We want to sell a GPS bait boat under our own name, through tackle shops, to carp anglers. About 5,000 a year. The angler loads 3 kg of bait with his rig, sends the boat to a stored spot, drops the lot there and has it come home by itself. He also wants to read the depth on the bank, and to see at night where the boat is and which way it points. It should make about 1 m/s loaded, stay in contact at 400 m, and turn nearly on the spot between reed beds. A knock against a landing stage mustn't release the bait.

It travels in a car boot and a tackle bag, so keep it within 600 mm long, 380 mm wide and 260 mm high with the antennas off, and under 4.5 kg with batteries. People carry it one-handed, often already loaded. They put it down on gravel and run it through weedy margins, in rain, with cold wet fingers, so getting it ready for the next trip has to be simple and need no tools.

Our customers already own chargers for 11.1 V lithium packs with XT60 plugs, so stay with those. Reckon on 85 W under way and give me two hours on a charge. Packs get swapped on the bank, rain or not. The shops do repairs, so they must be able to open the boat, change a motor or a board, and close it again watertight.

**Design reasoning**

The brief's limits give me the load cases first. Boat and bait may weigh 4.5 + 3 = 7.5 kg, so the hull must float that with something in hand, and the handle sees 7.5 × 9.81 = 74 N. Two hours at 85 W is 170 Wh, or 15.3 Ah at 11.1 V. The rest is water: rain from above, splash from below, and hatches opened in both.

**Where three kilos go, and how they leave**

A tray that tips over the stern is the simple way to drop bait. But 3 kg hung 200 mm aft of the middle is a trimming moment of 6 N m, which vanishes at the drop. I put the hopper amidships and drop through its floor. In a single hull that needs a wet well walled right down to the keel. Two floats with a tunnel between them give the same opening and leave the rig's line free to run out aft. The floats join in a closed bow bay, which holds the main board above the bilge.

The boat comes out 530 mm long and 340 mm wide. The floats have flat bottoms, and the hull displaces 9.1 litres up to the rim. At 7.5 kg that leaves 1.6 litres in reserve. With 3 kg aboard a boat of 3.9 kg, I estimate 31 mm of freeboard at the bow and 24 mm at the stern, which must be tried in waves.

The hopper's throat is 106 × 240 mm, and two flaps close it. Each is sawn from a 6063 extrusion and then anodised. It is 1.2 mm thick, with a hollow lip of 8 × 9 mm along its free edge. The lip matters because each flap is latched at one end only and would otherwise twist away at the other.

One hook under both flaps would save a solenoid. But shutting the second flap pushes that hook aside, and the first falls open again. So each flap has its own hook, the port one aft and the starboard one forward, and the angler pushes them shut in either order.

Half the bait weighs 15 N, and its centre lies 31.5 mm from the hinge against 53.5 mm for the toe, so the toe carries about 9 N. At a friction of 0.3 that is 2.7 N, 16 mm below the pivot. Over the hook's 14 mm tail it asks 3.1 N. With the 1.2 N return spring, the plunger's weight and friction in the pivot I need about 5 N. The solenoid gives 6.5 N at 9 V, an almost flat pack. It is a sealed type that stands on the tunnel's roof, so only its nose and plunger are in the wet. The flap's end lies almost under the hook's pivot, so neither the load nor a knock has much lever to open it.

**Thrust and steering**

One motor with a rudder has to drive the boat ahead to steer it. Two propellers 212 mm apart turn it at a standstill, and there is no rudder to foul. Each is driven directly by a brushed 550 motor, 0.05 N m at 7,000 rpm. The propeller is 42 mm across with 26 mm of pitch. Standing still it should push about 1000 × 117² × 0.042⁴ × 0.24 = 10 N. Its pitch speed is 0.026 × 117 = 3 m/s, so there is room for slip at 1 m/s.

The board limits the current, which holds the torque to 0.14 N m. The Oldham coupling is good for 0.5 N m, and the shaft's M4 thread, 3.1 mm at its root, sees about 24 MPa. The shaft runs in two stainless ball bearings in a brass tube, with a lip seal toward the water. A glass-filled nylon bracket lines up motor and tube. A polypropylene cage round each propeller keeps weed out, and its sole reaches 4 mm below the keel, so at the stern it meets the gravel first; at the bow the keels do.

**Power on both sides**

One 10 Ah pack holds 111 Wh and falls short. Two hold 222 Wh, and one in each float keeps the boat level. Each stands upright in a foam tub under its own 41 × 86 mm door, and lifts out by a ribbon loop. The XT60 pair is clipped on top of the pack. The hatch closes on a soft foam seal and is held by two pairs of magnets, so it needs no tool. Its recess slopes outward at 17° and sheds rain. What still gets in runs to the floats' soles. A plug in the sole would sit within 4 mm of the gravel, with room for no more than a coin slot. So each float has its drain plug low in the tunnel's wall, ahead of the hopper and the rig's line. Wet fingers turn it by a bar 20 mm long and 9 mm high, and its head stays 12 mm above the keel. Laid on its side, the boat rests on its rim at about 80°. The rim draws in by 14 mm toward the stern, so water would gather aft. With the stern held some 30 mm up it runs forward to the drain, and the upper float empties; then the boat is laid on the other side.

**Two shells that come apart**

Hull and deck are injection moulded in ABS with 2 mm walls, which suits 5,000 a year. Thermoformed shells would be cheaper to tool, but they can't carry the grooves, blind bosses and tongues that the seam needs. Moulding asks for walls that lean: 2 to 10° on the hull's sides and 2.5° in the tunnel. Ribs and most bosses get 0.5°. The two drain holes lie across the mould's pull, so they are drilled and tapped afterwards, with an angle head in the tunnel.

A 3 mm silicone cord runs round the rim and another round the hopper's foot, each pressed to 2.3 mm. All 34 screws go in from below, on the wet side of the cords and into blind holes, so none of them is a way in. A membrane vent evens out the pressure.

A handle above the deck would need some 30 mm for fingers and 22 mm for the grip, which brings the boat to about 275 mm. So the grip lies along the hopper's mouth with its feet sunk in the deck, and there are some 55 mm under it down to the flaps. At 74 N over 284 mm between the nearer screws the moment is at most 5.3 N m, and the upper moulding alone, with a section modulus of about 100 mm³, sees some 52 MPa. Glass-filled nylon bears that.

The smaller nylon pieces are moulded too: hinge blocks, brackets, propellers and the bearers that carry flaps and hooks. Hooks are acetal, which slides well on aluminium. Lenses are polycarbonate, shafts are turned from 303 stainless bar, and pins are cut from stainless wire. I buy the motors, bearings, solenoids, packs, antennas, GPS and compass module and echo sounder. The sounder is bedded in epoxy in the starboard keel and works through it, so it needs no hole.

**Wiring, assembly and repair**

Motor and pack leads are 16 AWG. The motors' leads run in clips along the tunnel's walls, the packs' through clips on the bow bay's back wall, and all end in keyed plugs on the main board. The deck's leads have service loops, so it can be held 150 mm above the hull while they are plugged in.

The drives go in first, then guards, solenoids, board, tubs and cords. The finished deck is plugged in and screwed down, and the flaps go on from below. The drain plugs follow, as their bars reach about 2 mm into the flaps' way. For a repair, the packs and the drain plugs come out, the clips and washers come off the plungers, then the flaps with their bearers, and the 34 screws release the deck. Then the bracket's two screws and one set screw of the coupling free a motor, which is unplugged and lifts out with its bracket.

**Check against the brief**

- Size: met. 530 × 340 mm, and 232 mm high over the antenna sockets, against 600 × 380 × 260 mm.
- Mass: met on paper. I aim at 3.4 kg, but my tally of the pieces is nearer 3.9 kg, against 4.5 kg.
- Payload of 3 kg: the boat floats it, but the hopper holds 2.5 litres, of which the grip takes some 0.1, so 3 kg asks for bait of 1.25 kg per litre. Wet particles fill it at about 2.6 kg and dry boilies at 1.6 kg, so with both the target is missed; only denser or heaped bait reaches it. Before the deck is released, the hopper must grow to 3 × 2.4 / 2.6 + 0.1 = 2.9 litres for wet particles, to be checked by weighing a brim-full load with the grip in place. The hatches stand close beside it, so it has to grow upward: over a mouth of some 152 × 268 mm the missing 0.4 litres take about 10 mm. How the hatches and the handle sit in a deck that much higher has to be worked out, and the model still has the 2.5-litre hopper. Dry boilies would take 3 × 2.4 / 1.6 + 0.1 = 4.6 litres, which brings the boat over 260 mm high, so I ask the buyer first whether 1.9 kg of them will do.
- Two hours at 85 W: met on rated capacity, 222 / 85 = 2.6 h. At 9 A, which I reckon with for the motors and electronics together, it is still 2.2 h.
- 11.1 V and XT60: met. Both packs are 11.1 V, with an XT60 on the lead.
- Stored spot and return: GPS and compass are aboard, but the steering software isn't in the model yet, and the compass's error near the hatch magnets has to be worked out.
- 1 m/s loaded, turning, and contact at 400 m: to be tested. The remote's antenna is a whip on the deck, clear of the water.
- Release and knocks: 6.5 N against 5 N. To be tested with grit and cold grease. That a knock can't open a hook isn't shown: its spring has to be reckoned against the shock, and a loaded boat run against a stage.
- Depth and lights: provided by the sounder, two white bow lamps and four green stern lamps. A radio sends the soundings ashore, but the model has no handset to show them, so one must be added. The lamps must be tried at night at 400 m.
- One-handed carrying: the handle is strong enough on paper; its screws in the deck and the balance in the hand are to be tested. With a brim-full hopper the fingers go into the bait. A grip clear of it would break the 260 mm, so this stays open until the buyer has been asked.
- Rain, weed, gravel, getting ready without tools, pack changes and repair: provided for; the seals, guards and drains are to be tested.

Three weak spots remain. Both floats and the bow bay share one air space, so a leak anywhere reaches everything; foam blocks must be added, sized to float the flooded boat. The motors give their heat only to that air, so their temperature has to be worked out, then tried in a long run on a hot day. And the flaps hang open on the way home, until the angler shuts them; if they catch weed, they need closing springs.

design.py (build123d, millimetres) builds the pieces and their assembly, and ends with product, the parts list, where each made piece names the folder of its shop programs. Its other words: bodies: what moves as one, the first standing still; joins: how the copies of a body hold; joints: a tree, each at 0 in the pose drawn; after: joints that move first; holds_by: the pair that keeps a setting, or hand, or load; stops: copies that meet at the end of a range; loops: pins that close a linkage; cables: drawn only; order: each copy with the way it comes from, and how far; show: about six seconds of the product at work; along: threaded on before the wire is fixed; carries: the load of its use; yearly: how many are made in a year; spec: the ratings, loads, sizes and flows of such a product; drives: what moves each axis; tools: tool points with their payload; balances: it walks, flies, swims or balances; tolerances: datums, sizes and fits that matter, by piece. Part 1 of 3:

FILE: design.py
"""Twin-hull GPS bait boat. The bow points to -y, port is +x, and the weed guards reach down to z = 0."""
import functools
import math

from build123d import *


WALL = 2.0  # both shells
DRAFT = 0.5  # bosses, ribs and cored holes

# Screws for plastics
SCREW_D, SCREW_L, LONG_SCREW_L = 2.9, 9.5, 13
PILOT_D, CLEAR_D, HEAD_ROOM_D, BOSS_D = 2.3, 3.4, 6.4, 6.2
PILOT_DEPTH = 9

# Deck: the port half of the rim from stern to nose, and how far the facet over each stretch leans in
RIM = [(0, 265), (156, 265), (170, -78), (137, -179), (84, -224), (0, -265)]
FACET_LEANS = (17, 42, 11, 25, 30)  # stern panel, ledge, cheek, lens facet, nose facet
RIM_Z, BAND_Z, BAND_LEAN = 155, 166, 1.5
LEDGE_Z, LEDGE_W, STEEP_LEAN = 177, 10, 13
KNUCKLE_FORE_Z, KNUCKLE_AFT_Z = 205, 195
RIDGE_X, RIDGE_Y, RIDGE_Z, AFT_DECK_Z = 123, -103, 229, 214.5
NOSE_Z, BROW_Z = 199, 202.5
CREASE_R = 3
BLOCK_W, BLOCK_Y, BLOCK_Z = 22, 259.5, 210  # the block on the stern panel

# Hopper
HOPPER_FORE, HOPPER_AFT = (83, -100), (69, 168)  # port corners of the mouth
HOPPER_SIDE_LEAN, HOPPER_END_LEAN, HOPPER_R, MOUTH_R = 11, 5, 5, 1.5
HOPPER_MID, HOPPER_FOOT, FUNNEL_Z, FUNNEL_LEAN = 34.5, (53, 120), 165, 32  # middle and half sizes of its throat, and the funnel that leads to it
SKIRT_T, SKIRT_GAP = 1.8, 0.8  # the hull carries its walls on down to the flaps

# Seam between the shells. Every screw stands on the wet side of its cord, in a blind boss
FLANGE_Z = 157.5  # the rim hides the screws' heads
FLANGE_TOP = FLANGE_Z + WALL
FLANGE_PLAY, FLANGE_R, RIM_LEAD = 0.4, 7, 0.6
CORD_D, CORD_R, CORD_SQUEEZED = 3, 4, 2.3  # 40 Shore A
SEAT_Z = FLANGE_TOP + CORD_SQUEEZED
GROOVE_W, LIP_W, LIP_H, LIP_LEAN, LIP_GAP = 3.6, 1.1, 3, 1, 7  # the wet lip has a gap at each boss
GROOVE_HALF = GROOVE_W / 2 + LIP_W  # over its lips
SCREW_OFF, CORD_OFF = 3.5, 4.9  # from the wall to the screws, and on to the cord
SCREW_INSET = WALL + SCREW_OFF
CORD_INSET = SCREW_INSET + CORD_OFF
SHELL_CLEAR_D, SHELL_BOSS_D, TIE_W, SHELL_PILOT = 3.7, 5.8, 4, 8.5  # 0.4 of float takes up 0.16% of unlike shrinkage at the ends
TONGUE_W = 1.6
STERN_SLIT_Z, CHEEK_SLIT_Z, BOW_SLIT_Z, LENS_SLIT_Z, WELL_SLIT_Z = 185, 194, 176, 167.5, 174  # where the slit between the deck's tongue and its skin ends
RIM_SCREWS = [*((0, 27 + 54 * k, 13) for k in range(3)), *((1, 20 + 63 * k, SHELL_PILOT) for k in range(6)), (2, 55, 13), (3, 12, SHELL_PILOT),
              *((4, way, SHELL_PILOT) for way in (5, 64))]  # stretch of the rim, way along it, depth of the deck's hole
WELL_SCREW_X, WELL_SCREW_Y = 33, 42

# Hull
HULL_INSETS = (14.5, 14.5, 14.5, 18, 18)  # from the rim: transom, side, cheek and the two bow facets
HULL_LEANS = (3, 2, 5, 10, 10)
HULL_R = 3
TUNNEL_X, TUNNEL_LEAN = 66, 2.5
KEEL_X, KEEL_Z, KEEL_HALF, CHINE_Z, CHINE_HALF = 106, 4, 28, 18, 36  # flat bottoms: 9.1 litres to the rim; with 3 kg of bait the rim stands 31 over the water at the bow and 24 at the stern
COUNTER_Z = 64  # underside over the propeller
BAY_Z, BAY_ROOF_Y, BAY_FLOOR_Y = 96, -126, -138  # the closed bow bay
STEM_Y, FOREFOOT_Y = -190, -115  # the stem at the bay's floor and at the keel
SKEG_Y, SKEG_HALF, POST_Y, POST_HALF, POST_T = 100, 38, 180, 10, 4.5
DRAIN_Y, DRAIN_Z, DRAIN_M, DRAIN_PITCH, DRAIN_T = -100, 26, 10, 1.5, 5  # low in each tunnel wall, ahead of the hopper
DRAIN_RIB, DRAIN_SLOT = (22, 6.3, 34), 2.5  # two ribs thicken the wall for the thread; the slot between them lets the last water out
VENT_Y = 222  # the breather, in a dome of the tunnel's roof
SOUNDER_AT, SOUNDER, SOUNDER_RING = (-KEEL_X, -85, KEEL_Z + WALL), (26, 14), (1.2, 5)  # it sounds through the starboard keel

# Hatches, in the hinge's frame: u outward, v along the hinge, w up
HINGE_Y, HINGE_IN, HINGE_DOWN = -48, 3.6, 2.6
RECESS_U, RECESS_HALF, RECESS_R, RECESS_LEAN, HATCH_GAP = (-65, -2), 50.5, 8, 2.5, 0.6
SILL_U, SILL_W, SILL_SLOPE = -59, 18.6, 17  # the recess drains outward
DOOR_U, DOOR_SIZE, DOOR_R, COAMING_T, COAMING_H = -32, (41, 86), 4, 1.5, 3.5
SEAL_HOLE, SEAL_W, SEAL_T, SEAL_SQUEEZED, SEAL_RIB = (47.5, 89.5), 4, 3, 2, 1.6  # extra soft foam
NOTCH_V, NOTCH_L = -3, 54
FINGER_U, FINGER_L, FINGER_DEEP = -60, 34, 7  # the notch's deep part, between the magnets
CATCH_U, CATCH_V, CATCH_SIZE = -61.4, 30, (3, 15, 3)  # block magnets
KEEPER_U, KEEPER_W, KEEPER_HALF, KEEPER_TOP, KEEPER_LUG, KEEPER_HOLE = -5, -15, 38.3, -3.4, 10, 11.5
KEEPER_SCREW, KEEPER_CORE = (-1, KEEPER_HALF - KEEPER_LUG / 2), (3.5, 2, 6, 6)  # each screw stands in a lug, under the pin; place and sizes of the lug's pocket
PIN_U, PIN_W = -1, 0.75  # the pin lies 5.9 from the open stop
HATCH_WALL, HATCH_EDGE, KNUCKLE_R, KNUCKLE_L, KNUCKLE_PLAY, SWING_R = 3, 3.2, 3.4, 12, 0.35, 7.5
HATCH_PIN, HATCH_PIN_HOLE, HATCH_PIN_ROOM = (3, 77.6), 3.2, 3.8  # one pin runs through all four eyes, and the deck's pocket shuts it in
HATCH_OPEN = 141.8  # the hatch then lies on the top of its hinge block

# Handle, in its own frame: z = 0 is the seam between its two mouldings
HANDLE_Y, HANDLE_HALF, HANDLE_WALL = 34, 160, 2.2
GRIP_R, GRIP_HALF, FLARE_HALF, BELLY_HALF, RING = 11, 59, 130, 110, (2, 0.6)
CREST, CREST_END = (5.5, 1.6), 118  # half width and height of the ridge on each neck
BELLY_HOLLOW = 96
FOOT_HALF, FOOT_H, FOOT_R = 17, 8.5, 2
HANDLE_BOSS_D = 9.6
FOOT_SCREWS, FOOT_DRILL, GRIP_SCREW, HANDLE_RIBS = (142, 153), 8, 40, (0, 20, 59, 80, 100, 120, 134)

# Fittings of the deck
ANTENNA_AT, ANTENNA_PAD, PAD_T, ANTENNA_HOLE = (69, -133, 224), 11, 4.5, 6.5
SMA_D, SMA_FLATS, SMA_NUT, SMA_STUD = 6.35, 8, 2.2, 8  # SMA bulkhead socket, 1/4-36
BUTTON_AT, BUTTON_HOLE = (-38, -131), 16.2  # 16 mm panel switch, square to the foredeck
STERN_LAMPS, STERN_LAMP_Z, BEZEL_D = (55.5, 106), 196.5, 8
LAMP_SEAT_T, LAMP_SEAT_W = 3.6, 13  # the panel is thicker behind each lamp
LENS_AT = (109, 181)  # x and z of the lens's middle
LENS = [(-26.5, -12.5), (22.5, -12.5), (20.5, 17), (-16.5, 6)]  # on its facet, outward and up
LENS_R, LENS_LEDGE, LENS_RIM, LENS_PROUD, LENS_PLAY = 2, 1.5, 1, 0.2, 0.65
WINDOW_DEEP, WINDOW_DRAFT, WINDOW_SILL = 14, 0.2, (110, 38)  # the opening runs on through the tongue; x and width of the sill under it
LAMP_BOARD, LAMP_BOARD_R, LAMP_AT, LAMP_SCREW, LAMP_POST = (33, 13, 1.6), 2, (1.5, -3), 13, 8
GPS_AT, GPS_SIZE, GPS_SCREW = (0, -176, 200), (36, 36, 10), 23

# Drive, along y at the keel
SHAFT_Z = 37
MOTOR_Y, MOTOR_D, MOTOR_L, MOTOR_PILOT, MOTOR_HOLES, MOTOR_SHAFT = 94, 36, 57, (13, 4), 25, (3.17, 14)  # size 550
BEARING, BEARING_HUB = (4, 9, 4), 5.2  # 684, and the outside of its inner ring
TUBE_Y, TUBE_L, TUBE_D, TUBE_BORE, TUBE_FLANGE, TUBE_AFT_SEAT = 120, 66, 12, 8, (15, 2), 8
WAIST_D, WAIST, WAIST_RAMP = 10, (8, 50), 3  # the tube is lightened between the bracket and the hull
TUBE_EDGE, TUBE_LEAD, TUBE_CONE, LIP_SEAL_W = 0.4, (0.3, 0.5), 1.5, 3
SHAFT_Y, SHAFT_L, SHAFT_D, SHAFT_JOURNALS, SHAFT_THREAD, SHAFT_FLAT = 111.5, 88, 5, (12.5, 21), 12, (0.4, 5.5)
SHAFT_EDGE, SHAFT_M, SHAFT_PITCH, JOURNAL_D = 0.5, 4, 0.7, 3.98  # the bearings slide over the crest of M4-6g, 3.98 at most, and on with retaining compound
COUPLING_D, COUPLING_L, COUPLING_HUB, COUPLING_BORES, SPACER = 12, 14.5, 5.8, (3.2, 4), (5, 3)  # Oldham; the spacer's outside and length
BRACKET_HALF, BRACKET_Z, BRACKET_T, BRACKET_COLLAR, BRACKET_EAR = 19, (-10, 13), 3, (16, 5), (26, 10)
PROP_Y, PROP_D, PROP_PITCH, PROP_HUB, BLADES, PROP_INSERT = 192.2, 42, 26, (10, 12, 18), 3, (5.6, 8)
BLADE = [(3.5, 6, 2.2), (7, 9.5, 2), (11, 13.5, 1.7), (15, 15, 1.4), (18, 13, 1.2), (20, 8.5, 1), (PROP_D / 2 - 0.2, 3.5, 0.9)]  # radius, width, thickness
MOTOR_RPM = 7000

# Weed guard, about the keel
GUARD_Y, GUARD_HALF, GUARD_WALL, GUARD_LEAN, GUARD_R = (136, 243), 33.5, 1.8, 4, 4
GUARD_SOLE, GUARD_BILGE_Z, GUARD_HEEL, GUARD_PLAY = 24, 10, (229, 10), 0.8
GUARD_SLOT, GUARD_PITCH, GUARD_ROWS, GUARD_BAR, GUARD_BAND = 8, 12, 7, (9, 12), 9
GUARD_FIRST = 150
GUARD_LUG_X, GUARD_LUG_T, GUARD_LUG_ROWS = 26, 3, (1, 6)
GRILLE, GRILLE_PITCH, GRILLE_COUNT, GRILLE_R, GRILLE_Z = (15.8, 10.4), (17.5, 12), (3, 4), 2, 36  # open over the whole jet

# Flaps
FLAP_X, FLAP_Z, FLAP_L, FLAP_T, FLAP_GAP = 58, FLANGE_Z - 12, 264, 1.2, 1.5
FLAP_LIP, FLAP_R = (8, 9), 0.5  # the hollow lip: held at one end, a flap twists 0.3 under its 1.5 kg
FLAP_PIN, FLAP_PIN_HOLE, FLAP_BORE, FLAP_MOUTH, PIN_CHAMFER = (2.5, 278), 2.75, 2.9, 1.5, 0.3
FLAP_TOP = FLAP_Z + FLAP_BORE / 2 + FLAP_T
FLAP_SHUT, FLAP_OPEN = -0.8, 94.7  # against the hopper's skirt, and against the tunnel's wall

# A latch for each flap, aft for the port one and fore for the other, about its hook's pivot: y outward, z up
HOOK_Z, HOOK_OVER, HOOK_W, HOOK_PLAY, TRUNNION = FLANGE_Z - 2.2, 0.3, 16, 0.25, (4, 4)  # the pivot lies just inside the flaps' ends, so their load doesn't open the hook
SHANK, SHANK_BEND, TOE_X, TOE_REACH, TOE_LAND, TOE_LEAD = (1.3, 4.3), -5.5, 1, 2.6, 0.8, 35  # shank and toe begin at TOE_X, clear of the other flap
TAIL_AT, TAIL_T, TAIL_R, TAIL_TILT, FORK_W = (14, -3.5), 2.4, 1.7, 8, 3.3
STROKE, HOOK_OPEN = 4, 16.1
SOLENOID, SOLENOID_NOSE, SOLENOID_NUT, SOLENOID_WASHER, PLUNGER_D = (22, 30), (12, 6), (15, 3), (18, 1.2), 6  # the washer as fitted, squeezed from 1.5
STUD_D, STUD_WASHER, STUD_CLIP, STUD_TIP = 3, (3.2, 7, 0.5), (2.3, 6, 0.6), 2  # the plunger's end takes an ISO 7089 washer and a DIN 6799 clip
SOLENOID_Z, SOLENOID_ROOM = FLANGE_Z + 6.5, 22  # it stands dry on a dome of the tunnel's roof, with its nut underneath
BEARER_L, BEARER_PLAY, BEARER_LUG_R, BEARER_PAD, BEARER_WINDOW, BEARER_SCREWS = 10, 0.6, 3.2, (44, 27), 17.8, ((18, 4), (50, 6))
CHEEK_SIZE = (6, 8, 6.2)

# Packs and main board
PACK, PACK_R, PACK_EDGE, PACK_AFT = (36, 69, 124), 2, 6, 6.5  # 3S4P: two staggered columns of six 18650 cells, lying fore and aft; it stands aft of the door's middle
PACK_LOOP = (10, 18, 20, 0.4)  # width, length, height and ribbon
TUB_Z, TUB_WALL, TUB_H, TUB_R = 65, 5, 100, 6
TUB_RIB, RIB_Z, LIMBER_X = 22, 26, 93  # a rib before and behind each tub's foot; they begin at LIMBER_X, so that bilge water runs past them
TUB_GRIP, TUB_LEAD, TUB_FOOT, TUB_WINGS = 1.8, 1.5, (22, 40), ((40, 65), (24, 75))  # each wing's length and foot, outboard and inboard
XT60, XT60_NOSE, FUSE_HOLDER = (15.6, 8, 12), (13.4, 6, 7), (13, 24, 11)
PAIR_Y, PLUG_CLIP = -34, (8, 11)  # the mated XT60s lie on edge on the pack, right under the hatch, and are lifted out to be parted; length and height of their clip
LOOM_CLIP = (48, 148)  # x and z on the bay's back wall, where each pack's loom is tied
CLIP_BASE, CLIP_LOOP, CLIP_T = 14, (6, 8), 1.2  # the loop's length and opening
HULL_CLIPS, DECK_CLIPS, LATCH_CLIP = ((-15, 92), (-100, 130)), ((130, 196), (40, 203)), (90, 135)  # y and z, on the tunnel's wall and behind the hopper's
BOARD, BOARD_AT, BOARD_HOLES, BOARD_CORNER = (130, 60, 1.6), (0, -170, 110), (56, 50), 5
PLUGS = {"pack": (16, 20.4), "motor": (38, 25), "latch": (59.5, -5), "bow lamp": (59.5, -15.5), "stern lamps": (45.5, -25),
         "switch": (19, 6.5), "GPS": (18.5, -6.4), "sonar": (33, -25.5), "radio": (-28, -24.5), "sounder": (-38.6, -7.6)}  # on the board; the first five on both sides
XT60_PITCH, XT30_PITCH, XH_PITCH, LAMP_LEAD = 7.2, 5, 2.5, (4.2, -3)

UP, DOWN = (Align.CENTER, Align.CENTER, Align.MIN), (Align.CENTER, Align.CENTER, Align.MAX)
SIDES = (1, -1)  # port, starboard
STRETCHES = list(zip(RIM, RIM[1:]))


def tan(angle):
    return math.tan(math.radians(angle))


def facet(a, b, c, inside=(0, 0, RIM_Z)):
    """The plane through three corners, facing away from inside."""
    a, b, c = map(Vector, (a, b, c))
    normal = (b - a).cross(c - a).normalized()
    return Plane(a, z_dir=normal if normal.dot(a - Vector(inside)) > 0 else -normal)


def leaning(a, b, z, lean, inset=0.0):
    """The plane over the level line a to b that faces to its left and leans back by lean."""
    a, b = Vector(*a, z), Vector(*b, z)
    out = Vector(0, 0, 1).cross(b - a).normalized()
    return Plane(a - out * inset, x_dir=a - b, z_dir=out + Vector(0, 0, tan(lean)))


def corner(a, b, c):
    """Where three planes meet."""
    n, d = [p.z_dir for p in (a, b, c)], [p.z_dir.dot(p.origin) for p in (a, b, c)]
    return (n[1].cross(n[2]) * d[0] + n[2].cross(n[0]) * d[1] + n[0].cross(n[1]) * d[2]) / n[0].dot(n[1].cross(n[2]))


def flip(v):
    return Vector(-v.X, v.Y, v.Z)


def mirrored(plane):
    return Plane(flip(plane.origin), x_dir=flip(plane.x_dir), z_dir=flip(plane.z_dir))


def both(*planes):
    return [*planes, *(mirrored(p) for p in planes if abs(p.z_dir.X) > 1e-9)]


def level(z):
    return Plane.XY.offset(z)


def across(y):
    return Plane((0, y, 0), x_dir=(1, 0, 0), z_dir=(0, 1, 0))


def pairs(points):
    return [(s * p[0], *p[1:]) for p in points for s in SIDES]


def faceted(planes, inset, low, high):
    """The block from low to high that lies inset behind all the planes."""
    with BuildPart() as block:
        with Locations((0, 0, low)):
            Box(460, 660, high - low, align=UP)
        for plane in planes:
            split(bisect_by=plane.offset(-inset), keep=Keep.BOTTOM)
    return block.part


def post(d, height, draft=DRAFT):
    """A drafted pin from z = 0, up or down, that starts d across and widens."""
    return Solid.make_cone(d / 2, d / 2 + abs(height) * tan(draft), abs(height), Plane.XY if height > 0 else Plane.YX)


def pilot(depth):
    return post(PILOT_D, depth, -DRAFT)


def pad(width, length, radius, height, draft):
    """A rounded block from z = 0, up or down, that starts at the given size and widens."""
    with BuildPart() as block:
        for z in (0, height):
            more = abs(z) * tan(draft)
            with BuildSketch(level(z)):
                RectangleRounded(width + 2 * more, length + 2 * more, radius + more)
        loft(ruled=True)
    return block.part


def rib(width, length, height):
    """A drafted rib from its free edge at z = 0 to its root."""
    with BuildPart() as block:
        with BuildSketch():
            Rectangle(width, length)
        extrude(amount=height, taper=-DRAFT)
    return block.part


def turned(outline):
    """A round piece about z from its (radius, z) outline."""
    with BuildPart() as piece:
        with BuildSketch(Plane.XZ):
            Polygon(*outline, align=None)
        revolve(axis=Axis.Z)
    return piece.part


# The deck's facets
BANDS = [leaning(a, b, BAND_Z, BAND_LEAN, (BAND_Z - RIM_Z) * tan(BAND_LEAN)) for a, b in STRETCHES]
STERN, LEDGE, CHEEK, LENS_FACET, NOSE = (leaning(a, b, BAND_Z, lean, (BAND_Z - RIM_Z) * tan(BAND_LEAN)) for (a, b), lean in zip(STRETCHES, FACET_LEANS))
STEEP = leaning(*STRETCHES[1], LEDGE_Z, STEEP_LEAN, LEDGE_W)
KNUCKLE_FORE, KNUCKLE_AFT = corner(STEEP, CHEEK, level(KNUCKLE_FORE_Z)), corner(STEEP, STERN, level(KNUCKLE_AFT_Z))
RIDGE, NOSE_TOP = Vector(RIDGE_X, RIDGE_Y, RIDGE_Z), corner(NOSE, Plane.YZ, level(NOSE_Z))
CHAMFER = facet(KNUCKLE_FORE, KNUCKLE_AFT, RIDGE)
TOP = facet(RIDGE, flip(RIDGE), corner(STERN, Plane.YZ, level(AFT_DECK_Z)))
FOREDECK = facet(RIDGE, flip(RIDGE), NOSE_TOP)
FOREHEAD = facet(RIDGE, NOSE_TOP, corner(NOSE, LENS_FACET, level(BROW_Z)))
TEMPLE_TIP = corner(FOREHEAD, LENS_FACET, Plane.YZ.offset(RIDGE_X))
TEMPLE = facet(RIDGE, KNUCKLE_FORE, TEMPLE_TIP)
UPPER_CHEEK = facet(KNUCKLE_FORE, TEMPLE_TIP, corner(CHEEK, LENS_FACET, level(BAND_Z)))
APRON = both(*BANDS, STERN, LEDGE, CHEEK, UPPER_CHEEK, LENS_FACET, NOSE)
HOUSE = both(*BANDS, STERN, STEEP, CHEEK, UPPER_CHEEK, LENS_FACET, NOSE, CHAMFER, TOP, FOREDECK, FOREHEAD, TEMPLE)


def on(plane, x=None, y=None, z=None):
    """The point of a plane that has the two given coordinates."""
    return corner(plane, *(cut for cut, v in ((Plane.YZ.offset(x or 0), x), (across(y or 0), y), (level(z or 0), z)) if v is not None))


MOUTH_FORE, MOUTH_AFT = on(TOP, *HOPPER_FORE), on(TOP, *HOPPER_AFT)
HOPPER_WALLS = [
    leaning((0, MOUTH_AFT.Y), HOPPER_AFT, MOUTH_AFT.Z, -HOPPER_END_LEAN),
    facet(MOUTH_AFT, MOUTH_FORE, MOUTH_FORE - Vector(tan(HOPPER_SIDE_LEAN), 0, 1)),
    leaning(HOPPER_FORE, (0, MOUTH_FORE.Y), MOUTH_FORE.Z, -HOPPER_END_LEAN),
]
FOOT = [(x * HOPPER_FOOT[0], HOPPER_MID + y * HOPPER_FOOT[1]) for x, y in ((1, 1), (1, -1), (-1, -1), (-1, 1))]
PLAN = [*RIM[1:], *((-x, y) for x, y in RIM[-2:0:-1])]
SEAM_CORD, HOPPER_CORD = (PLAN, CORD_R, -CORD_INSET), (FOOT, 2 * HOPPER_R, CORD_INSET)  # outline, corner radius, and how far the cord lies outside it
FLANGE, THROAT = (PLAN, FLANGE_R, -WALL - FLANGE_PLAY), (FOOT, HOPPER_R, 0)

KNUCKLE_WAY = (KNUCKLE_AFT - KNUCKLE_FORE).normalized()
HINGE_OUT = KNUCKLE_WAY.cross(Vector(0, 0, 1)).normalized()
HINGE = Plane(corner(STEEP, CHAMFER, across(HINGE_Y)) - Vector(HINGE_IN, 0, HINGE_DOWN), x_dir=HINGE_OUT, z_dir=HINGE_OUT.cross(KNUCKLE_WAY))
SILL = Plane((SILL_U, 0, SILL_W), x_dir=(1, 0, -tan(SILL_SLOPE)), z_dir=(tan(SILL_SLOPE), 0, 1))
SEAL_SEAT = SILL.shift_origin(on(SILL, DOOR_U - SEAL_T * tan(SILL_SLOPE) / 2, 0))
HANDLE = Plane(on(TOP, 0, HANDLE_Y) - TOP.z_dir * FOOT_H, x_dir=(1, 0, 0), z_dir=TOP.z_dir)
PANE = Plane(on(LENS_FACET, x=LENS_AT[0], z=LENS_AT[1]), x_dir=LENS_FACET.x_dir, z_dir=LENS_FACET.z_dir)
BUTTON = Plane(on(FOREDECK, *BUTTON_AT), x_dir=(1, 0, 0), z_dir=FOREDECK.z_dir)
LAMP_SEATS = [Plane(on(STERN, x=x, z=STERN_LAMP_Z), x_dir=(1, 0, 0), z_dir=STERN.z_dir) for x, in pairs([(x,) for x in STERN_LAMPS])]


def local(frame, plane):
    """A plane as seen in a piece's own frame."""
    origin = frame.to_local_coords(plane.origin)
    return Plane(origin, z_dir=frame.to_local_coords(plane.origin + plane.z_dir) - origin)


def along_rim(stretch, way):
    """A shell screw's place on the flange, with x toward the cord."""
    a, b = (Vector(*p, FLANGE_TOP) for p in STRETCHES[stretch])
    ahead = (b - a).normalized()
    inward = ahead.cross(Vector(0, 0, 1))
    return Plane(a + ahead * way + inward * SCREW_INSET, x_dir=inward, z_dir=(0, 0, 1))


WELL_SCREWS = [Plane((x, HOPPER_MID + s * y, FLANGE_TOP), x_dir=out, z_dir=(0, 0, 1)) for s in SIDES
               for x, y, out in ((WELL_SCREW_X, HOPPER_FOOT[1] + SCREW_INSET, (0, s, 0)), (HOPPER_FOOT[0] + SCREW_INSET, WELL_SCREW_Y, (1, 0, 0)))]
SHELL_SCREWS = [(place.location, depth) for seat, depth in [(along_rim(stretch, way), depth) for stretch, way, depth in RIM_SCREWS] + [(seat, SHELL_PILOT) for seat in WELL_SCREWS]
                for place in (seat, mirrored(seat))]
LATCHES = [Pos(0, HOPPER_MID) * Rot(0, 0, turn) * Pos(0, FLAP_L / 2 - HOOK_OVER) for turn in (0, 180)]  # under the aft and the fore hook's pivot
SOLENOID_SEATS = [latch * Pos(0, TAIL_AT[0], SOLENOID_Z) for latch in LATCHES]
VENT_SEAT = Pos(0, VENT_Y, SOLENOID_Z)
DOMES = [*SOLENOID_SEATS, VENT_SEAT]
GUARD_SCREW_AT = pairs([(GUARD_LUG_X, GUARD_FIRST + GUARD_PITCH * row) for row in GUARD_LUG_ROWS])
BOARD_HOLE_AT = [(k * BOARD_HOLES[0], s * BOARD_HOLES[1] / 2) for k in (-1, 0, 1) for s in SIDES]
BOARD_SCREW_AT = [(x, y + BOARD_AT[1]) for x, y in BOARD_HOLE_AT]
CATCH_AT = [(CATCH_U, s * CATCH_V) for s in SIDES]
FOOT_SCREW_AT = [(0, s * y) for y in FOOT_SCREWS for s in SIDES]
EAR_Z = SHAFT_Z - BRACKET_Z[1]  # the brackets lie with their ears down
AXLE = Pos(PIN_U, 0, PIN_W) * Rot(-90, 0, 0)  # z along a hatch's pin
DOOR_MID = HINGE.from_local_coords(on(SILL, DOOR_U, 0))
TUB = Plane(Vector(DOOR_MID.X, DOOR_MID.Y, TUB_Z) + Vector(0, 0, PACK_AFT).cross(HINGE_OUT), x_dir=HINGE_OUT, z_dir=(0, 0, 1))


def outline(points, radius, more):
    """A flat face inside the rounded outline, grown by more."""
    with BuildSketch() as face:
        Polygon(*points[::-1], align=None)
        offset(amount=more, kind=Kind.INTERSECTION)
        fillet(face.vertices(), radius)
    return face.sketch


def walls(points, z, lean, more=0.0):
    """The leaning planes all round an outline at z, grown by more."""
    return [leaning(a, b, z, lean, -more) for a, b in zip(points, [*points[1:], points[0]])]


def beside(line, out, low, high, lean=LIP_LEAN):
    """The block whose foot lies so far outside a cord's line, and whose sides lean in."""
    points, radius, more = line
    with BuildPart() as block:
        add(faceted(walls(points, low, lean, more + out), 0, low, high))
        fillet([e for e in block.edges() if low + 0.1 < e.center().Z < high - 0.1], radius + out)
    return block.part


# ---------------------------------------------------------------- deck

def hopper_room(more):
    """2.5 litres from the flaps to the brim."""
    low, high = RIM_Z - 30, RIDGE_Z + 10
    with BuildPart() as room:
        add(faceted([*both(*HOPPER_WALLS), *walls(FOOT, FUNNEL_Z, -FUNNEL_LEAN)], -more, low, high))
        fillet([e for e in room.edges() if low + 1 < e.center().Z < high - 1], HOPPER_R + more)
        add(beside(THROAT, more - (FLANGE_TOP - low) * tan(LIP_LEAN), low, WELL_SLIT_Z, -LIP_LEAN))
    return room.part


def hatch_recess(more):
    """The port hatch's recess with its hinge pocket, in the hinge's frame. Grown by more, it runs on into the deck's side."""
    wide = 8 * more
    with BuildPart() as recess:
        for w in (-30, 20):
            grow = more + w * tan(RECESS_LEAN)
            with BuildSketch(Plane((sum(RECESS_U) / 2 + RECESS_R + wide / 2, 0, SILL_W + w))):
                RectangleRounded(RECESS_U[1] - RECESS_U[0] + wide + 2 * (RECESS_R + grow), 2 * (RECESS_HALF + grow), RECESS_R + grow)
        loft(ruled=True)
        split(bisect_by=Plane((RECESS_U[1] + wide, 0, 0), z_dir=(1, 0, -tan(RECESS_LEAN))), keep=Keep.BOTTOM)
        add(faceted([SILL, level(SILL_W)], more, -40, 40), mode=Mode.SUBTRACT)
        with Locations((KEEPER_U + 15, 0, KEEPER_W - more)):
            add(pad(30 + 2 * more, 2 * (KEEPER_HALF + 0.2 + more), 0.5 + more, 30, RECESS_LEAN))
        with Locations((RECESS_U[0] - 5, NOTCH_V, SILL_W - more)):
            add(pad(16, NOTCH_L + 2 * more, 1, 14, RECESS_LEAN))  # finger notch
        with Locations((FINGER_U - 10, 0, SILL_W - FINGER_DEEP - more)):
            add(pad(20 + 2 * more, FINGER_L + 2 * more, 2 + more, FINGER_DEEP + 1, RECESS_LEAN))
    return recess.part


@functools.cache
def deck_body(inset):
    """The deck as a solid, inset under its skin."""
    low = RIM_Z - 5 * inset
    with BuildPart() as body:
        add(faceted(APRON, inset, low, LEDGE_Z + 8))
        add(faceted(HOUSE, inset, low, RIDGE_Z + 10))
        if not inset:
            fillet([e for e in body.edges() if e.center().Z > low + 1], CREASE_R)
        with Locations((0, BLOCK_Y - 10, BLOCK_Z - inset)):
            add(pad(BLOCK_W - 2 * inset, 20 - 2 * inset, 2.5 - inset, BAND_Z + 8 - BLOCK_Z, 1))
        add(hopper_room(inset), mode=Mode.SUBTRACT)
        if not inset:
            fillet([e for e in body.edges(Select.LAST) if abs(TOP.to_local_coords(e.center()).Z) < 0.01 and abs(e.center().X) < HOPPER_FORE[0] + 1
                    and HOPPER_FORE[1] - 1 < e.center().Y < HOPPER_AFT[1] + 1], MOUTH_R)
        recess = HINGE * hatch_recess(inset)
        add([recess, recess.mirror(Plane.YZ)], mode=Mode.SUBTRACT)
        seat = pad(2 * (FOOT_HALF + 0.3 + inset), 2 * (HANDLE_HALF + 0.3 + inset), 4 + inset, 20, 3.5)
        add(HANDLE * Pos(0, 0, -inset) * seat, mode=Mode.SUBTRACT)
    return body.part


def lens_outline(more):
    return outline(LENS[::-1], max(LENS_R + more, 0.8), more)


def lens_window():
    """The rebate and the opening for the port lens. Both run fore and aft, as the mould's slide does."""
    floor = PANE.offset(-LENS_RIM)
    with BuildPart() as window:
        extrude(PANE.offset(-LENS_RIM / 2) * lens_outline(LENS_PLAY), 5, dir=(0, 1, 0), both=True)
        split(bisect_by=floor, keep=Keep.TOP)
        loft([Pos(0, s * WINDOW_DEEP) * (floor * lens_outline(-LENS_LEDGE - s * WINDOW_DRAFT)) for s in SIDES], ruled=True)
    return window.part


def inside_tongue():
    return beside(SEAM_CORD, -TONGUE_W / 2, SEAT_Z, RIDGE_Z, DRAFT)


def tongues():
    """The two walls that press the cords into the hull's grooves."""
    sill = Pos(WINDOW_SILL[0], PANE.origin.Y, LENS_SLIT_Z) * rib(WINDOW_SILL[1], 4 * WINDOW_DEEP, 30)
    with BuildPart() as outer:
        add([beside(SEAM_CORD, TONGUE_W / 2, SEAT_Z, CHEEK_SLIT_Z + 1, -DRAFT), faceted([], 0, CHEEK_SLIT_Z, RIDGE_Z), sill, sill.mirror(Plane.YZ)])
        add(faceted([Plane.XZ], 0, STERN_SLIT_Z, RIDGE_Z))
        add(faceted([across(PANE.origin.Y)], 0, BOW_SLIT_Z, RIDGE_Z))
        add(inside_tongue(), mode=Mode.SUBTRACT)
    with BuildPart() as inner:
        add(beside(HOPPER_CORD, TONGUE_W / 2, SEAT_Z, CHEEK_SLIT_Z + 10, -DRAFT))
        add(beside(HOPPER_CORD, -TONGUE_W / 2, SEAT_Z, WELL_SLIT_Z, DRAFT), mode=Mode.SUBTRACT)
    return [outer.part, inner.part]


def shell_boss():
    """It stands on the hull's flange, and is tied to the wall on one side and to the tongue on the other."""
    high, tie = CHEEK_SLIT_Z + 2 - FLANGE_TOP, SCREW_OFF + WALL / 2
    with BuildPart() as boss:
        add(post(SHELL_BOSS_D, high))
        add(Pos(-tie / 2, 0) * rib(tie, TIE_W, high))
        add(Pos(CORD_OFF / 2, 0, CORD_SQUEEZED) * rib(CORD_OFF, TIE_W, high - CORD_SQUEEZED))
    return boss.part


@functools.cache
def make_deck(drilled=True):
    boss = shell_boss()
    with BuildPart() as room:
        add(deck_body(WALL))
        add(tongues(), mode=Mode.SUBTRACT)
        add(faceted(both(*BANDS), WALL, RIM_Z - 10, FLANGE_TOP))
        add(faceted(walls(PLAN, RIM_Z, 30, RIM_LEAD - WALL), 0, RIM_Z, RIM_Z + 2))  # leads the rim over the hull's flange
        add([place * boss for place, _ in SHELL_SCREWS], mode=Mode.SUBTRACT)
        add([seat * Pos(0, 0, -LAMP_SEAT_T) * pad(LAMP_SEAT_W, 4 * LAMP_SEAT_W, 1, LAMP_SEAT_T - 1, 10) & faceted([], 0, STERN_SLIT_Z, RIDGE_Z) for seat in LAMP_SEATS], mode=Mode.SUBTRACT)
        with Locations(*pairs([(GPS_SCREW, *GPS_AT[1:])])):
            add(post(BOSS_D, 20), mode=Mode.SUBTRACT)
        with Locations(*(Pos(HANDLE.from_local_coords((*at, -PILOT_DEPTH - 1.5))) * Rot(HANDLE.location.orientation) for at in FOOT_SCREW_AT)):
            add(post(BOSS_D - 0.6, PILOT_DEPTH + 1, 3.5), mode=Mode.SUBTRACT)
        for frame in (HINGE, mirrored(HINGE)):
            add([frame * Pos(*at, SILL_W - CATCH_SIZE[2] - 1.5) * pad(CATCH_SIZE[0] + 3, CATCH_SIZE[1] + 3, 1.5, 4, RECESS_LEAN) for at in CATCH_AT], mode=Mode.SUBTRACT)
        with Locations(*pairs([ANTENNA_AT])):  # level seats for the sockets
            add(Pos(0, 0, -PAD_T) * post(ANTENNA_PAD + 2, 3, 5), mode=Mode.SUBTRACT)
    with BuildPart() as coaming:
        with Locations((DOOR_U, 0, SILL_W + 5)):
            add(pad(DOOR_SIZE[0] + 2 * COAMING_T - 1, DOOR_SIZE[1] + 2 * COAMING_T - 1, DOOR_R + COAMING_T, -25, RECESS_LEAN))
        split(bisect_by=SILL.offset(COAMING_H), keep=Keep.BOTTOM)
        split(bisect_by=SILL.offset(-WALL / 2), keep=Keep.TOP)
    with BuildPart() as hatch_cuts:
        with Locations((DOOR_U, 0, SILL_W + 5)):
            add(pad(DOOR_SIZE[0] - 1, DOOR_SIZE[1] - 1, DOOR_R, -30, RECESS_LEAN))
        with Locations(*((*at, SILL_W - CATCH_SIZE[2]) for at in CATCH_AT)):
            Box(CATCH_SIZE[0] + 0.2, CATCH_SIZE[1] + 0.2, CATCH_SIZE[2] + 1, align=UP)
        with Locations(*((KEEPER_SCREW[0], s * KEEPER_SCREW[1], KEEPER_W - 1) for s in SIDES)):
            Cylinder(CLEAR_D / 2, 2 * WALL)
    with BuildPart() as deck:
        add(deck_body(0))
        with Locations(*pairs([ANTENNA_AT])):
            add(post(ANTENNA_PAD, -PAD_T, 10))
        add(room.part, mode=Mode.SUBTRACT)
        for shape, mode in ((HINGE * coaming.part, Mode.ADD), (HINGE * hatch_cuts.part, Mode.SUBTRACT), (lens_window(), Mode.SUBTRACT)):
            add([shape, shape.mirror(Plane.YZ)], mode=mode)
        add([place * pilot(depth) for place, depth in SHELL_SCREWS], mode=Mode.SUBTRACT)
        with Locations(*pairs([(GPS_SCREW, *GPS_AT[1:])])):
            add(pilot(PILOT_DEPTH + 2), mode=Mode.SUBTRACT)
        add([HANDLE * Pos(*at) * post(PILOT_D - 0.2, -PILOT_DEPTH, -3) for at in FOOT_SCREW_AT], mode=Mode.SUBTRACT)  # cored aslant, then drilled
        with BuildSketch(level(ANTENNA_AT[2] - PAD_T + 0.5)):  # keeps each antenna's socket from turning
            with Locations(*pairs([ANTENNA_AT[:2]])):
                Circle(ANTENNA_PAD / 2 + 1)
                RegularPolygon(SMA_FLATS / 2 + 0.15, 6, major_radius=False, mode=Mode.SUBTRACT)
        extrude(amount=-2.5)
        with Locations(*pairs([ANTENNA_AT])):
            Cylinder(ANTENNA_HOLE / 2, 2 * PAD_T + 2, mode=Mode.SUBTRACT)
        if drilled:
            with Locations(BUTTON):
                Cylinder(BUTTON_HOLE / 2, 3 * WALL, mode=Mode.SUBTRACT)
            with Locations(*LAMP_SEATS):
                Cylinder(BEZEL_D / 2, 2 * LAMP_SEAT_T + 1, mode=Mode.SUBTRACT)
            add([HANDLE * Pos(*at) * Cylinder(PILOT_D / 2, FOOT_DRILL, align=DOWN, mode=Mode.PRIVATE) for at in FOOT_SCREW_AT], mode=Mode.SUBTRACT)
    return deck.part


# ---------------------------------------------------------------- hull

HULL_SIDES = [leaning(a, b, FLANGE_Z, -lean, inset) for (a, b), lean, inset in zip(STRETCHES, HULL_LEANS, HULL_INSETS)]
TUNNEL = leaning((TUNNEL_X, 0), (TUNNEL_X, 1), FLANGE_Z, -TUNNEL_LEAN)
STEM = facet((0, STEM_Y, BAY_Z), (1, STEM_Y, BAY_Z), (0, FOREFOOT_Y, KEEL_Z))
VEE = [facet((KEEL_X + s * KEEL_HALF, 0, KEEL_Z), (KEEL_X + s * KEEL_HALF, 1, KEEL_Z), (KEEL_X + s * CHINE_HALF, 0, CHINE_Z), (KEEL_X, 0, CHINE_Z)) for s in SIDES]
SKEG = [leaning((KEEL_X + POST_HALF, POST_Y), (KEEL_X + SKEG_HALF, SKEG_Y), COUNTER_Z, -2), leaning((KEEL_X - SKEG_HALF, SKEG_Y), (KEEL_X - POST_HALF, POST_Y), COUNTER_Z, -2),
        leaning((0, POST_Y + 0.5), (1, POST_Y + 0.5), SHAFT_Z, -1)]
BAY_BACK = facet((0, BAY_ROOF_Y, FLANGE_Z), (1, BAY_ROOF_Y, FLANGE_Z), (0, BAY_FLOOR_Y, BAY_Z), (0, STEM_Y, FLANGE_Z))
DRAIN = Plane(on(TUNNEL, y=DRAIN_Y, z=DRAIN_Z), x_dir=(0, 1, 0), z_dir=TUNNEL.z_dir)
DRAIN_SEATS = [DRAIN, mirrored(DRAIN)]


@functools.cache
def hull_body(inset):
    """Both floats and the bow bay as a solid, inset under their skin."""
    high = FLANGE_Z + (6 if inset else 1)
    with BuildPart() as body:
        add(faceted([*HULL_SIDES, TUNNEL, STEM], inset, COUNTER_Z + inset, high))
        add(faceted([*HULL_SIDES, TUNNEL, STEM, *VEE, *SKEG], inset, KEEL_Z + inset, COUNTER_Z + 5))
        mirror(about=Plane.YZ)
        add(faceted(both(*HULL_SIDES, BAY_BACK, Plane.YZ.offset(KEEL_X - 20)), inset, BAY_Z + inset, high))
        if not inset:
            fillet([e for e in body.edges() if e.center().Z < high - 0.1], HULL_R)
    return body.part


def well_opening(more=0.0):
    """The way through the tunnel's roof, which widens toward the flaps."""
    return beside(THROAT, more + (FLANGE_TOP - FLAP_Z) * tan(DRAFT), FLAP_Z, FLANGE_TOP, DRAFT)


def groove(line):
    """The two lips between which a cord lies."""
    top = FLANGE_TOP + LIP_H
    with BuildPart() as lips:
        for out, lean, mode in ((GROOVE_HALF, 1, Mode.ADD), (GROOVE_W / 2, -1, Mode.SUBTRACT), (-GROOVE_W / 2, 1, Mode.ADD), (-GROOVE_HALF, -1, Mode.SUBTRACT)):
            add(beside(line, out, FLANGE_TOP, top, lean * LIP_LEAN), mode=mode)
        add([place * Pos(CORD_OFF / 2, 0) * rib(CORD_OFF, LIP_GAP, LIP_H) for place, _ in SHELL_SCREWS], mode=Mode.SUBTRACT)
    return lips.part


def tube_seat():
    """The stern tube's hole and spot face in the post, about the keel."""
    with BuildPart() as seat:
        with Locations(Plane((0, POST_Y, SHAFT_Z), z_dir=(0, 1, 0))):
            Cylinder(TUBE_D / 2 + 0.1, POST_T + 1, align=DOWN)
            Cylinder(TUBE_FLANGE[0] / 2 + 0.2, 3, align=UP)
    return seat.part


@functools.cache
def make_lower_hull(tapped=True):
    keels = [Pos(s * KEEL_X, 0) for s in SIDES]
    with BuildPart() as room:
        add(hull_body(WALL))
        for keel in keels:
            add(keel * Pos(0, POST_Y, SHAFT_Z + 14) * rib(4 * POST_HALF, 2 * POST_T - 2.5, -50), mode=Mode.SUBTRACT)  # thickens the post
            for x, y in pairs([(BRACKET_EAR[0], MOTOR_Y + BRACKET_EAR[1])]):
                add(keel * Pos(x, y, EAR_Z) * post(BOSS_D, KEEL_Z - EAR_Z), mode=Mode.SUBTRACT)
                add(keel * Pos(x + math.copysign(7, x), y, EAR_Z - 1) * rib(10, 1.3, KEEL_Z - EAR_Z), mode=Mode.SUBTRACT)
            for x, y in GUARD_SCREW_AT:
                add(keel * Pos(x, y, COUNTER_Z + PILOT_DEPTH + 1.5) * post(BOSS_D - 0.4, -PILOT_DEPTH - 0.5), mode=Mode.SUBTRACT)
        with Locations(*pairs([(LIMBER_X + 35, TUB.origin.Y + s * TUB_RIB, RIB_Z) for s in SIDES])):
            add(rib(70, 1.1, KEEL_Z - RIB_Z), mode=Mode.SUBTRACT)
        with Locations(*pairs([(TUNNEL_X, DRAIN_Y + s * (DRAIN_SLOT + DRAIN_RIB[1]) / 2, DRAIN_RIB[2]) for s in SIDES])):
            add(rib(*DRAIN_RIB[:2], KEEL_Z - DRAIN_RIB[2]), mode=Mode.SUBTRACT)
        for x, y in BOARD_SCREW_AT:
            add(Pos(x, y, BOARD_AT[2]) * post(BOSS_D, BAY_Z - BOARD_AT[2]), mode=Mode.SUBTRACT)
    with BuildPart() as hull:
        add(hull_body(0))
        add(beside(FLANGE, 0, FLANGE_Z, FLANGE_TOP, DRAFT))  # flange and tunnel roof
        add(room.part, mode=Mode.SUBTRACT)
        add([groove(SEAM_CORD), groove(HOPPER_CORD)])
        add(beside(THROAT, SKIRT_T + 0.1, FLAP_TOP + SKIRT_GAP, FLANGE_Z, -DRAFT))  # the skirt
        add(well_opening(), mode=Mode.SUBTRACT)
        with Locations(*(place for place, _ in SHELL_SCREWS)):
            Cylinder(SHELL_CLEAR_D / 2, WALL, align=DOWN, mode=Mode.SUBTRACT)
        if tapped:  # the drains are drilled and tapped from the tunnel
            with Locations(*DRAIN_SEATS):
                Cylinder(DRAIN_M / 2, 8 * WALL, mode=Mode.SUBTRACT)
        with Locations(*DOMES):
            add(post(SOLENOID_ROOM + 2 * WALL, FLANGE_Z + WALL / 2 - SOLENOID_Z, 1))
            add(Pos(0, 0, -WALL) * post(SOLENOID_ROOM, FLANGE_Z - SOLENOID_Z, 1), mode=Mode.SUBTRACT)
            Cylinder(SOLENOID_NOSE[0] / 2 + 0.15, 3 * WALL, mode=Mode.SUBTRACT)
        with Locations(*(latch * Pos(x, y, FLANGE_Z) for latch in LATCHES for x, y in pairs(BEARER_SCREWS))):
            add(Pos(0, 0, PILOT_DEPTH + 1.5) * post(BOSS_D - 0.4, -PILOT_DEPTH - 0.5))
            add(pilot(PILOT_DEPTH), mode=Mode.SUBTRACT)
        with Locations(SOUNDER_AT):
            add(post(SOUNDER[0] + 0.4 + 2 * SOUNDER_RING[0], SOUNDER_RING[1], -1))
            add(post(SOUNDER[0] + 0.2, SOUNDER_RING[1], 1), mode=Mode.SUBTRACT)
        for keel in keels:
            add(keel * tube_seat(), mode=Mode.SUBTRACT)
            add([keel * Pos(x, y, EAR_Z) * pilot(KEEL_Z + WALL + 1 - EAR_Z) for x, y in pairs([(BRACKET_EAR[0], MOTOR_Y + BRACKET_EAR[1])])], mode=Mode.SUBTRACT)
            add([keel * Pos(x, y, COUNTER_Z) * pilot(PILOT_DEPTH) for x, y in GUARD_SCREW_AT], mode=Mode.SUBTRACT)
        add([Pos(x, y, BOARD_AT[2]) * pilot(BAY_Z + WALL - BOARD_AT[2]) for x, y in BOARD_SCREW_AT], mode=Mode.SUBTRACT)
    return hull.part


# ---------------------------------------------------------------- seals

def cord(points, radius, more):
    """A ring of round cord along a rounded outline."""
    line = outline(points, radius, more).wire()
    with BuildPart() as ring:
        with BuildSketch(Plane(line @ 0, z_dir=line % 0)):
            Circle(CORD_D / 2)
        sweep(path=line)
    return ring.part


def make_seam_gasket():
    return cord(*SEAM_CORD)


def make_hopper_gasket():
    return cord(*HOPPER_CORD)


def make_hatch_seal():
    with BuildPart() as seal:
        with BuildSketch():
            RectangleRounded(SEAL_HOLE[0] + 2 * SEAL_W, SEAL_HOLE[1] + 2 * SEAL_W, DOOR_R + 2 + SEAL_W)
            RectangleRounded(*SEAL_HOLE, DOOR_R + 2, mode=Mode.SUBTRACT)
        extrude(amount=SEAL_T)
    return seal.part


# ---------------------------------------------------------------- hatches

HATCH_SKIN = [local(HINGE, TOP), local(HINGE, CHAMFER)]
KNUCKLE_V = KEEPER_HALF - KEEPER_LUG - KNUCKLE_PLAY  # outer end of the hatch's knuckles
ALONG_HINGE = Rot(-90, 0, 0)

@functools.cache
def make_port_hatch():
    half = RECESS_HALF - HATCH_GAP
    with BuildPart() as skin:
        add(faceted(HATCH_SKIN, 0, PIN_W + 0.2, 40))
        fillet([e for e in skin.edges() if all(abs(p.to_local_coords(e.center()).Z) < 0.01 for p in HATCH_SKIN)], CREASE_R)
        add(faceted(HATCH_SKIN, HATCH_WALL, -20, 40), mode=Mode.SUBTRACT)
        with BuildSketch(level(-10)) as plan:
            edge, narrow = RECESS_U[0] + HATCH_GAP, half - (SILL_W - KNUCKLE_R) * tan(RECESS_LEAN)  # the recess narrows toward the hinge
            Polygon((edge, half), (edge, -half), (-HATCH_GAP, -narrow), (-HATCH_GAP, narrow), align=None)
            fillet(plan.vertices().group_by(Axis.X)[0], RECESS_R - HATCH_GAP)
            Rectangle(2 * HATCH_EDGE, 2 * KNUCKLE_V)
        extrude(amount=50, mode=Mode.INTERSECT)
        with Locations(*(AXLE * Pos(0, 0, s * (KNUCKLE_V + 15)) for s in SIDES)):
            Cylinder(SWING_R, 30, mode=Mode.SUBTRACT)  # swings over the hinge block's lugs
        with Locations(AXLE):
            Cylinder(HATCH_PIN_ROOM / 2, 2 * (KNUCKLE_V - KNUCKLE_L), mode=Mode.SUBTRACT)
    with BuildPart() as under:
        middle = SEAL_SEAT.offset(SEAL_SQUEEZED).origin.X
        size = ((SEAL_HOLE[0] + SEAL_W) * SILL.z_dir.Z, SEAL_HOLE[1] + SEAL_W)
        with Locations((middle, 0, 0)):
            add(pad(size[0] + SEAL_RIB, size[1] + SEAL_RIB, DOOR_R + 4 + SEAL_RIB / 2, 30, 0.7))
            add(pad(size[0] - SEAL_RIB, size[1] - SEAL_RIB, DOOR_R + 4 - SEAL_RIB / 2, 30, -0.7), mode=Mode.SUBTRACT)
        split(bisect_by=SILL.offset(SEAL_SQUEEZED), keep=Keep.TOP)  # the rib that presses the seal
        with Locations(*((*at, SILL_W + 0.2) for at in CATCH_AT)):  # the magnets stand 0.2 proud, and meet
            add(pad(CATCH_SIZE[0] + 2.6, CATCH_SIZE[1] + 3, 0.8, 10, 1))
            add(pad(CATCH_SIZE[0] + 0.3, CATCH_SIZE[1] + 0.3, 0.3, CATCH_SIZE[2] - 0.2, -1), mode=Mode.SUBTRACT)
        for s in SIDES:
            with BuildSketch(Plane.XZ.offset(s * (KNUCKLE_V - KNUCKLE_L / 2))):
                with Locations((PIN_U, PIN_W)):
                    Circle(KNUCKLE_R)
                    Polygon((-KNUCKLE_R, 0), (KNUCKLE_R, 0), (KNUCKLE_R + 0.1, 8), (-KNUCKLE_R - 0.1, 8), align=None)
            extrude(amount=KNUCKLE_L / 2, both=True)
        with Locations((PIN_U, 0, PIN_W + 8)):
            add(rib(2 * KNUCKLE_R + 0.6, 2 * (KNUCKLE_V - KNUCKLE_L), -12), mode=Mode.SUBTRACT)  # draft on the knuckles' inner faces
        add(faceted(HATCH_SKIN, HATCH_WALL / 2, -10, 40), mode=Mode.INTERSECT)
    with BuildPart() as hatch:
        add([skin.part, under.part])
        with Locations(AXLE):
            Cylinder(HATCH_PIN_HOLE / 2, 2 * KNUCKLE_V, mode=Mode.SUBTRACT)
    return hatch.part


def make_starboard_hatch():
    with BuildPart() as hatch:
        add(make_port_hatch().mirror(Plane.XZ))
    return hatch.part


def make_hinge_block():
    """The tongue in the deck's side that carries a hatch."""
    face = local(HINGE, STEEP)
    foot, top = on(face, y=0, z=KEEPER_W).X, on(face, y=0, z=KEEPER_TOP).X
    with BuildPart() as block:
        with BuildSketch(Plane.XZ):
            with Locations((PIN_U, PIN_W)):
                Circle(KNUCKLE_R)
            Polygon((KEEPER_U + 0.3, KEEPER_W), (top + 1.5, KEEPER_W), (top - 0.8, KEEPER_TOP - 0.5), (PIN_U + KNUCKLE_R - 0.3, PIN_W + 1), (PIN_U - KNUCKLE_R + 0.05, PIN_W + 0.4), align=None)
        extrude(amount=KEEPER_HALF, both=True)
        with Locations((0, 0, KEEPER_W)):
            add(rib(30, 2 * (KEEPER_HALF - KEEPER_LUG), 20), mode=Mode.SUBTRACT)  # leaves the two lugs
        with BuildSketch(Plane.XZ):
            Polygon((top - 1.6, KEEPER_W), (foot, KEEPER_W), (top, KEEPER_TOP), (top - 1.3, KEEPER_TOP - 0.1), align=None)
        extrude(amount=KEEPER_HALF, both=True)
        with Locations((0, 0, KEEPER_W)):
            add(pad(30, 2 * KEEPER_HALF, 1, 20, -DRAFT), mode=Mode.INTERSECT)
        with Locations(*((KEEPER_SCREW[0], s * KEEPER_SCREW[1], KEEPER_W) for s in SIDES)):
            add(pilot(KEEPER_HOLE), mode=Mode.SUBTRACT)
        with Locations(*((KEEPER_CORE[0], s * KEEPER_SCREW[1], KEEPER_W) for s in SIDES)):
            add(pad(*KEEPER_CORE[1:3], 0.5, KEEPER_CORE[3], -1), mode=Mode.SUBTRACT)
        with Locations(AXLE):
            Cylinder(HATCH_PIN_HOLE / 2, 2 * KEEPER_HALF, mode=Mode.SUBTRACT)
    return block.part


def wire_pin(d, length):
    with BuildPart() as pin:
        Cylinder(d / 2, length, align=UP)
        chamfer(pin.edges().filter_by(GeomType.CIRCLE), PIN_CHAMFER)
    return pin.part


def make_hatch_pin():
    return wire_pin(*HATCH_PIN)


# ---------------------------------------------------------------- handle

def arch(y, half, high, radius):
    """A section of the handle that stands on the seam, or hangs from it."""
    lean = abs(high) * tan(2)
    with BuildSketch(Plane.XZ.offset(-y)) as section:
        Polygon(*[(-half, 0), (half, 0), (half - lean, high), (lean - half, high)][::1 if high > 0 else -1], align=None)
        fillet([v for v in section.vertices() if abs(v.Y) > 0.01], radius)
    return section.sketch


def ease(y, start, end):
    t = min(max((y - start) / (end - start), 0), 1)
    return t * t * (3 - 2 * t)


def handle_row(y, lower, inset):
    """Half width, height and corner radius at y."""
    flare = ease(y, GRIP_HALF, FLARE_HALF)
    half = GRIP_R + (FOOT_HALF - GRIP_R) * flare - inset
    if lower:
        deep = GRIP_R - (GRIP_R - 1.6) * ease(y, GRIP_HALF + 4, BELLY_HALF) - inset
        return half, -deep, deep - 0.5
    high = GRIP_R + (FOOT_H - GRIP_R) * flare - inset
    return half, high, max(GRIP_R - 0.5 + (FOOT_R - GRIP_R + 0.5) * flare - inset, 0.8)


def handle_body(lower, inset, flare_end, end):
    with BuildPart() as body:
        extrude(arch(0, *handle_row(0, lower, inset)), GRIP_HALF, dir=(0, 1, 0))
        stations = [GRIP_HALF + (flare_end - GRIP_HALF) * k / 8 for k in range(9)]
        loft([arch(y, *handle_row(y, lower, inset)) for y in stations])
        if end > flare_end:
            extrude(arch(flare_end, *handle_row(flare_end, lower, inset)), end - flare_end, dir=(0, 1, 0))
        if not inset:
            half, high, radius = handle_row(0, lower, -RING[1])
            extrude(arch(GRIP_HALF - RING[0] - 1, half, high, radius), RING[0], dir=(0, 1, 0))
        mirror(about=Plane.XZ)
    return body.part


def crest():
    """The ridge on the aft neck, which runs out toward the foot."""
    with BuildPart() as ridge:
        for y, high in ((GRIP_HALF - 1.5, CREST[1]), ((GRIP_HALF + CREST_END) / 2, CREST[1] / 2), (CREST_END, -0.2)):
            top = handle_row(y, False, 0)[1]
            with BuildSketch(Plane.XZ.offset(-y)):
                Polygon((-CREST[0], top - 1.8), (CREST[0], top - 1.8), (0, top + high), align=None)
        loft()
    return ridge.part


@functools.cache
def make_handle():
    nose = local(HANDLE, FOREDECK)
    with BuildPart() as room:
        add(handle_body(False, HANDLE_WALL, FLARE_HALF, HANDLE_HALF - HANDLE_WALL))
        split(bisect_by=nose.offset(0.8 - HANDLE_WALL), keep=Keep.BOTTOM)
        with Locations(*((0, s * y, 0) for y in HANDLE_RIBS for s in SIDES if y or s > 0)):
            add(rib(40, 1.2, GRIP_R), mode=Mode.SUBTRACT)
        with Locations(*FOOT_SCREW_AT):
            add(post(HANDLE_BOSS_D + 1.8, GRIP_R), mode=Mode.SUBTRACT)
        with Locations(*((0, s * GRIP_SCREW) for s in SIDES)):
            add(post(BOSS_D, GRIP_R), mode=Mode.SUBTRACT)
    with BuildPart() as handle:
        add([handle_body(False, 0, FLARE_HALF, HANDLE_HALF), crest(), crest().mirror(Plane.XZ)])
        add(pad(2 * FOOT_HALF + 0.4, 2 * HANDLE_HALF - 0.01, 4, GRIP_R + 2, -1.5), mode=Mode.INTERSECT)
        split(bisect_by=nose.offset(0.8), keep=Keep.BOTTOM)  # the fore foot follows the foredeck
        add(room.part, mode=Mode.SUBTRACT)
        with Locations(*((*at, WALL) for at in FOOT_SCREW_AT)):
            add(post(HEAD_ROOM_D, GRIP_R, 1), mode=Mode.SUBTRACT)
            Cylinder(CLEAR_D / 2, 3 * WALL, mode=Mode.SUBTRACT)
        with Locations(*((0, s * GRIP_SCREW) for s in SIDES)):
            add(pilot(PILOT_DEPTH), mode=Mode.SUBTRACT)
    return handle.part


@functools.cache
def make_grip():
    """The lower half of the handle's grip."""
    with BuildPart() as room:
        add(handle_body(True, HANDLE_WALL, BELLY_HOLLOW, 0))
        with Locations(*((0, s * GRIP_SCREW) for s in SIDES)):
            add(post(HANDLE_BOSS_D, -GRIP_R), mode=Mode.SUBTRACT)
        with Locations(*((0, s * GRIP_HALF) for s in SIDES), (0, 0)):
            add(rib(40, 1.2, -GRIP_R), mode=Mode.SUBTRACT)
    with BuildPart() as grip:
        add(handle_body(True, 0, BELLY_HALF, 0))
        add(room.part, mode=Mode.SUBTRACT)
        with Locations(*((0, s * GRIP_SCREW, -WALL) for s in SIDES)):
            add(post(HEAD_ROOM_D, -GRIP_R, 1), mode=Mode.SUBTRACT)
            Cylinder(CLEAR_D / 2, 3 * WALL, mode=Mode.SUBTRACT)
    return grip.part


# ---------------------------------------------------------------- lamps

LAMP_SCREW_AT = [(LAMP_AT[0] + s * LAMP_SCREW, LAMP_AT[1]) for s in SIDES]
LAMP_Z = -WALL - LAMP_POST


def make_port_lens():
    with BuildPart() as lens:
        extrude(level(LENS_PROUD) * lens_outline(0), LENS_PROUD + LENS_RIM, dir=(0, 0, -1))
        extrude(lens_outline(-LENS_LEDGE - 2 * LENS_PLAY), WALL, dir=(0, 0, -1))
        with Locations(*((*at, LAMP_Z) for at in LAMP_SCREW_AT)):
            add(post(4.6, LAMP_POST + 0.5))
            Cylinder(0.9, LAMP_POST, align=UP, mode=Mode.SUBTRACT)
    return lens.part


def make_starboard_lens():
    with BuildPart() as lens:
        add(make_port_lens().mirror(Plane.YZ))
    return lens.part


def make_lamp_board():
    with BuildPart() as board:
        with BuildSketch():
            RectangleRounded(*LAMP_BOARD[:2], LAMP_BOARD_R)
            with GridLocations(2 * LAMP_SCREW, 1, 2, 1):
                Circle(1.25, mode=Mode.SUBTRACT)
        extrude(amount=LAMP_BOARD[2])
    return board.part


def make_main_board():
    with BuildPart() as board:
        with BuildSketch():
            RectangleRounded(*BOARD[:2], BOARD_CORNER)
            with Locations(*BOARD_HOLE_AT):
                Circle(1.6, mode=Mode.SUBTRACT)
        extrude(amount=BOARD[2])
    return board.part
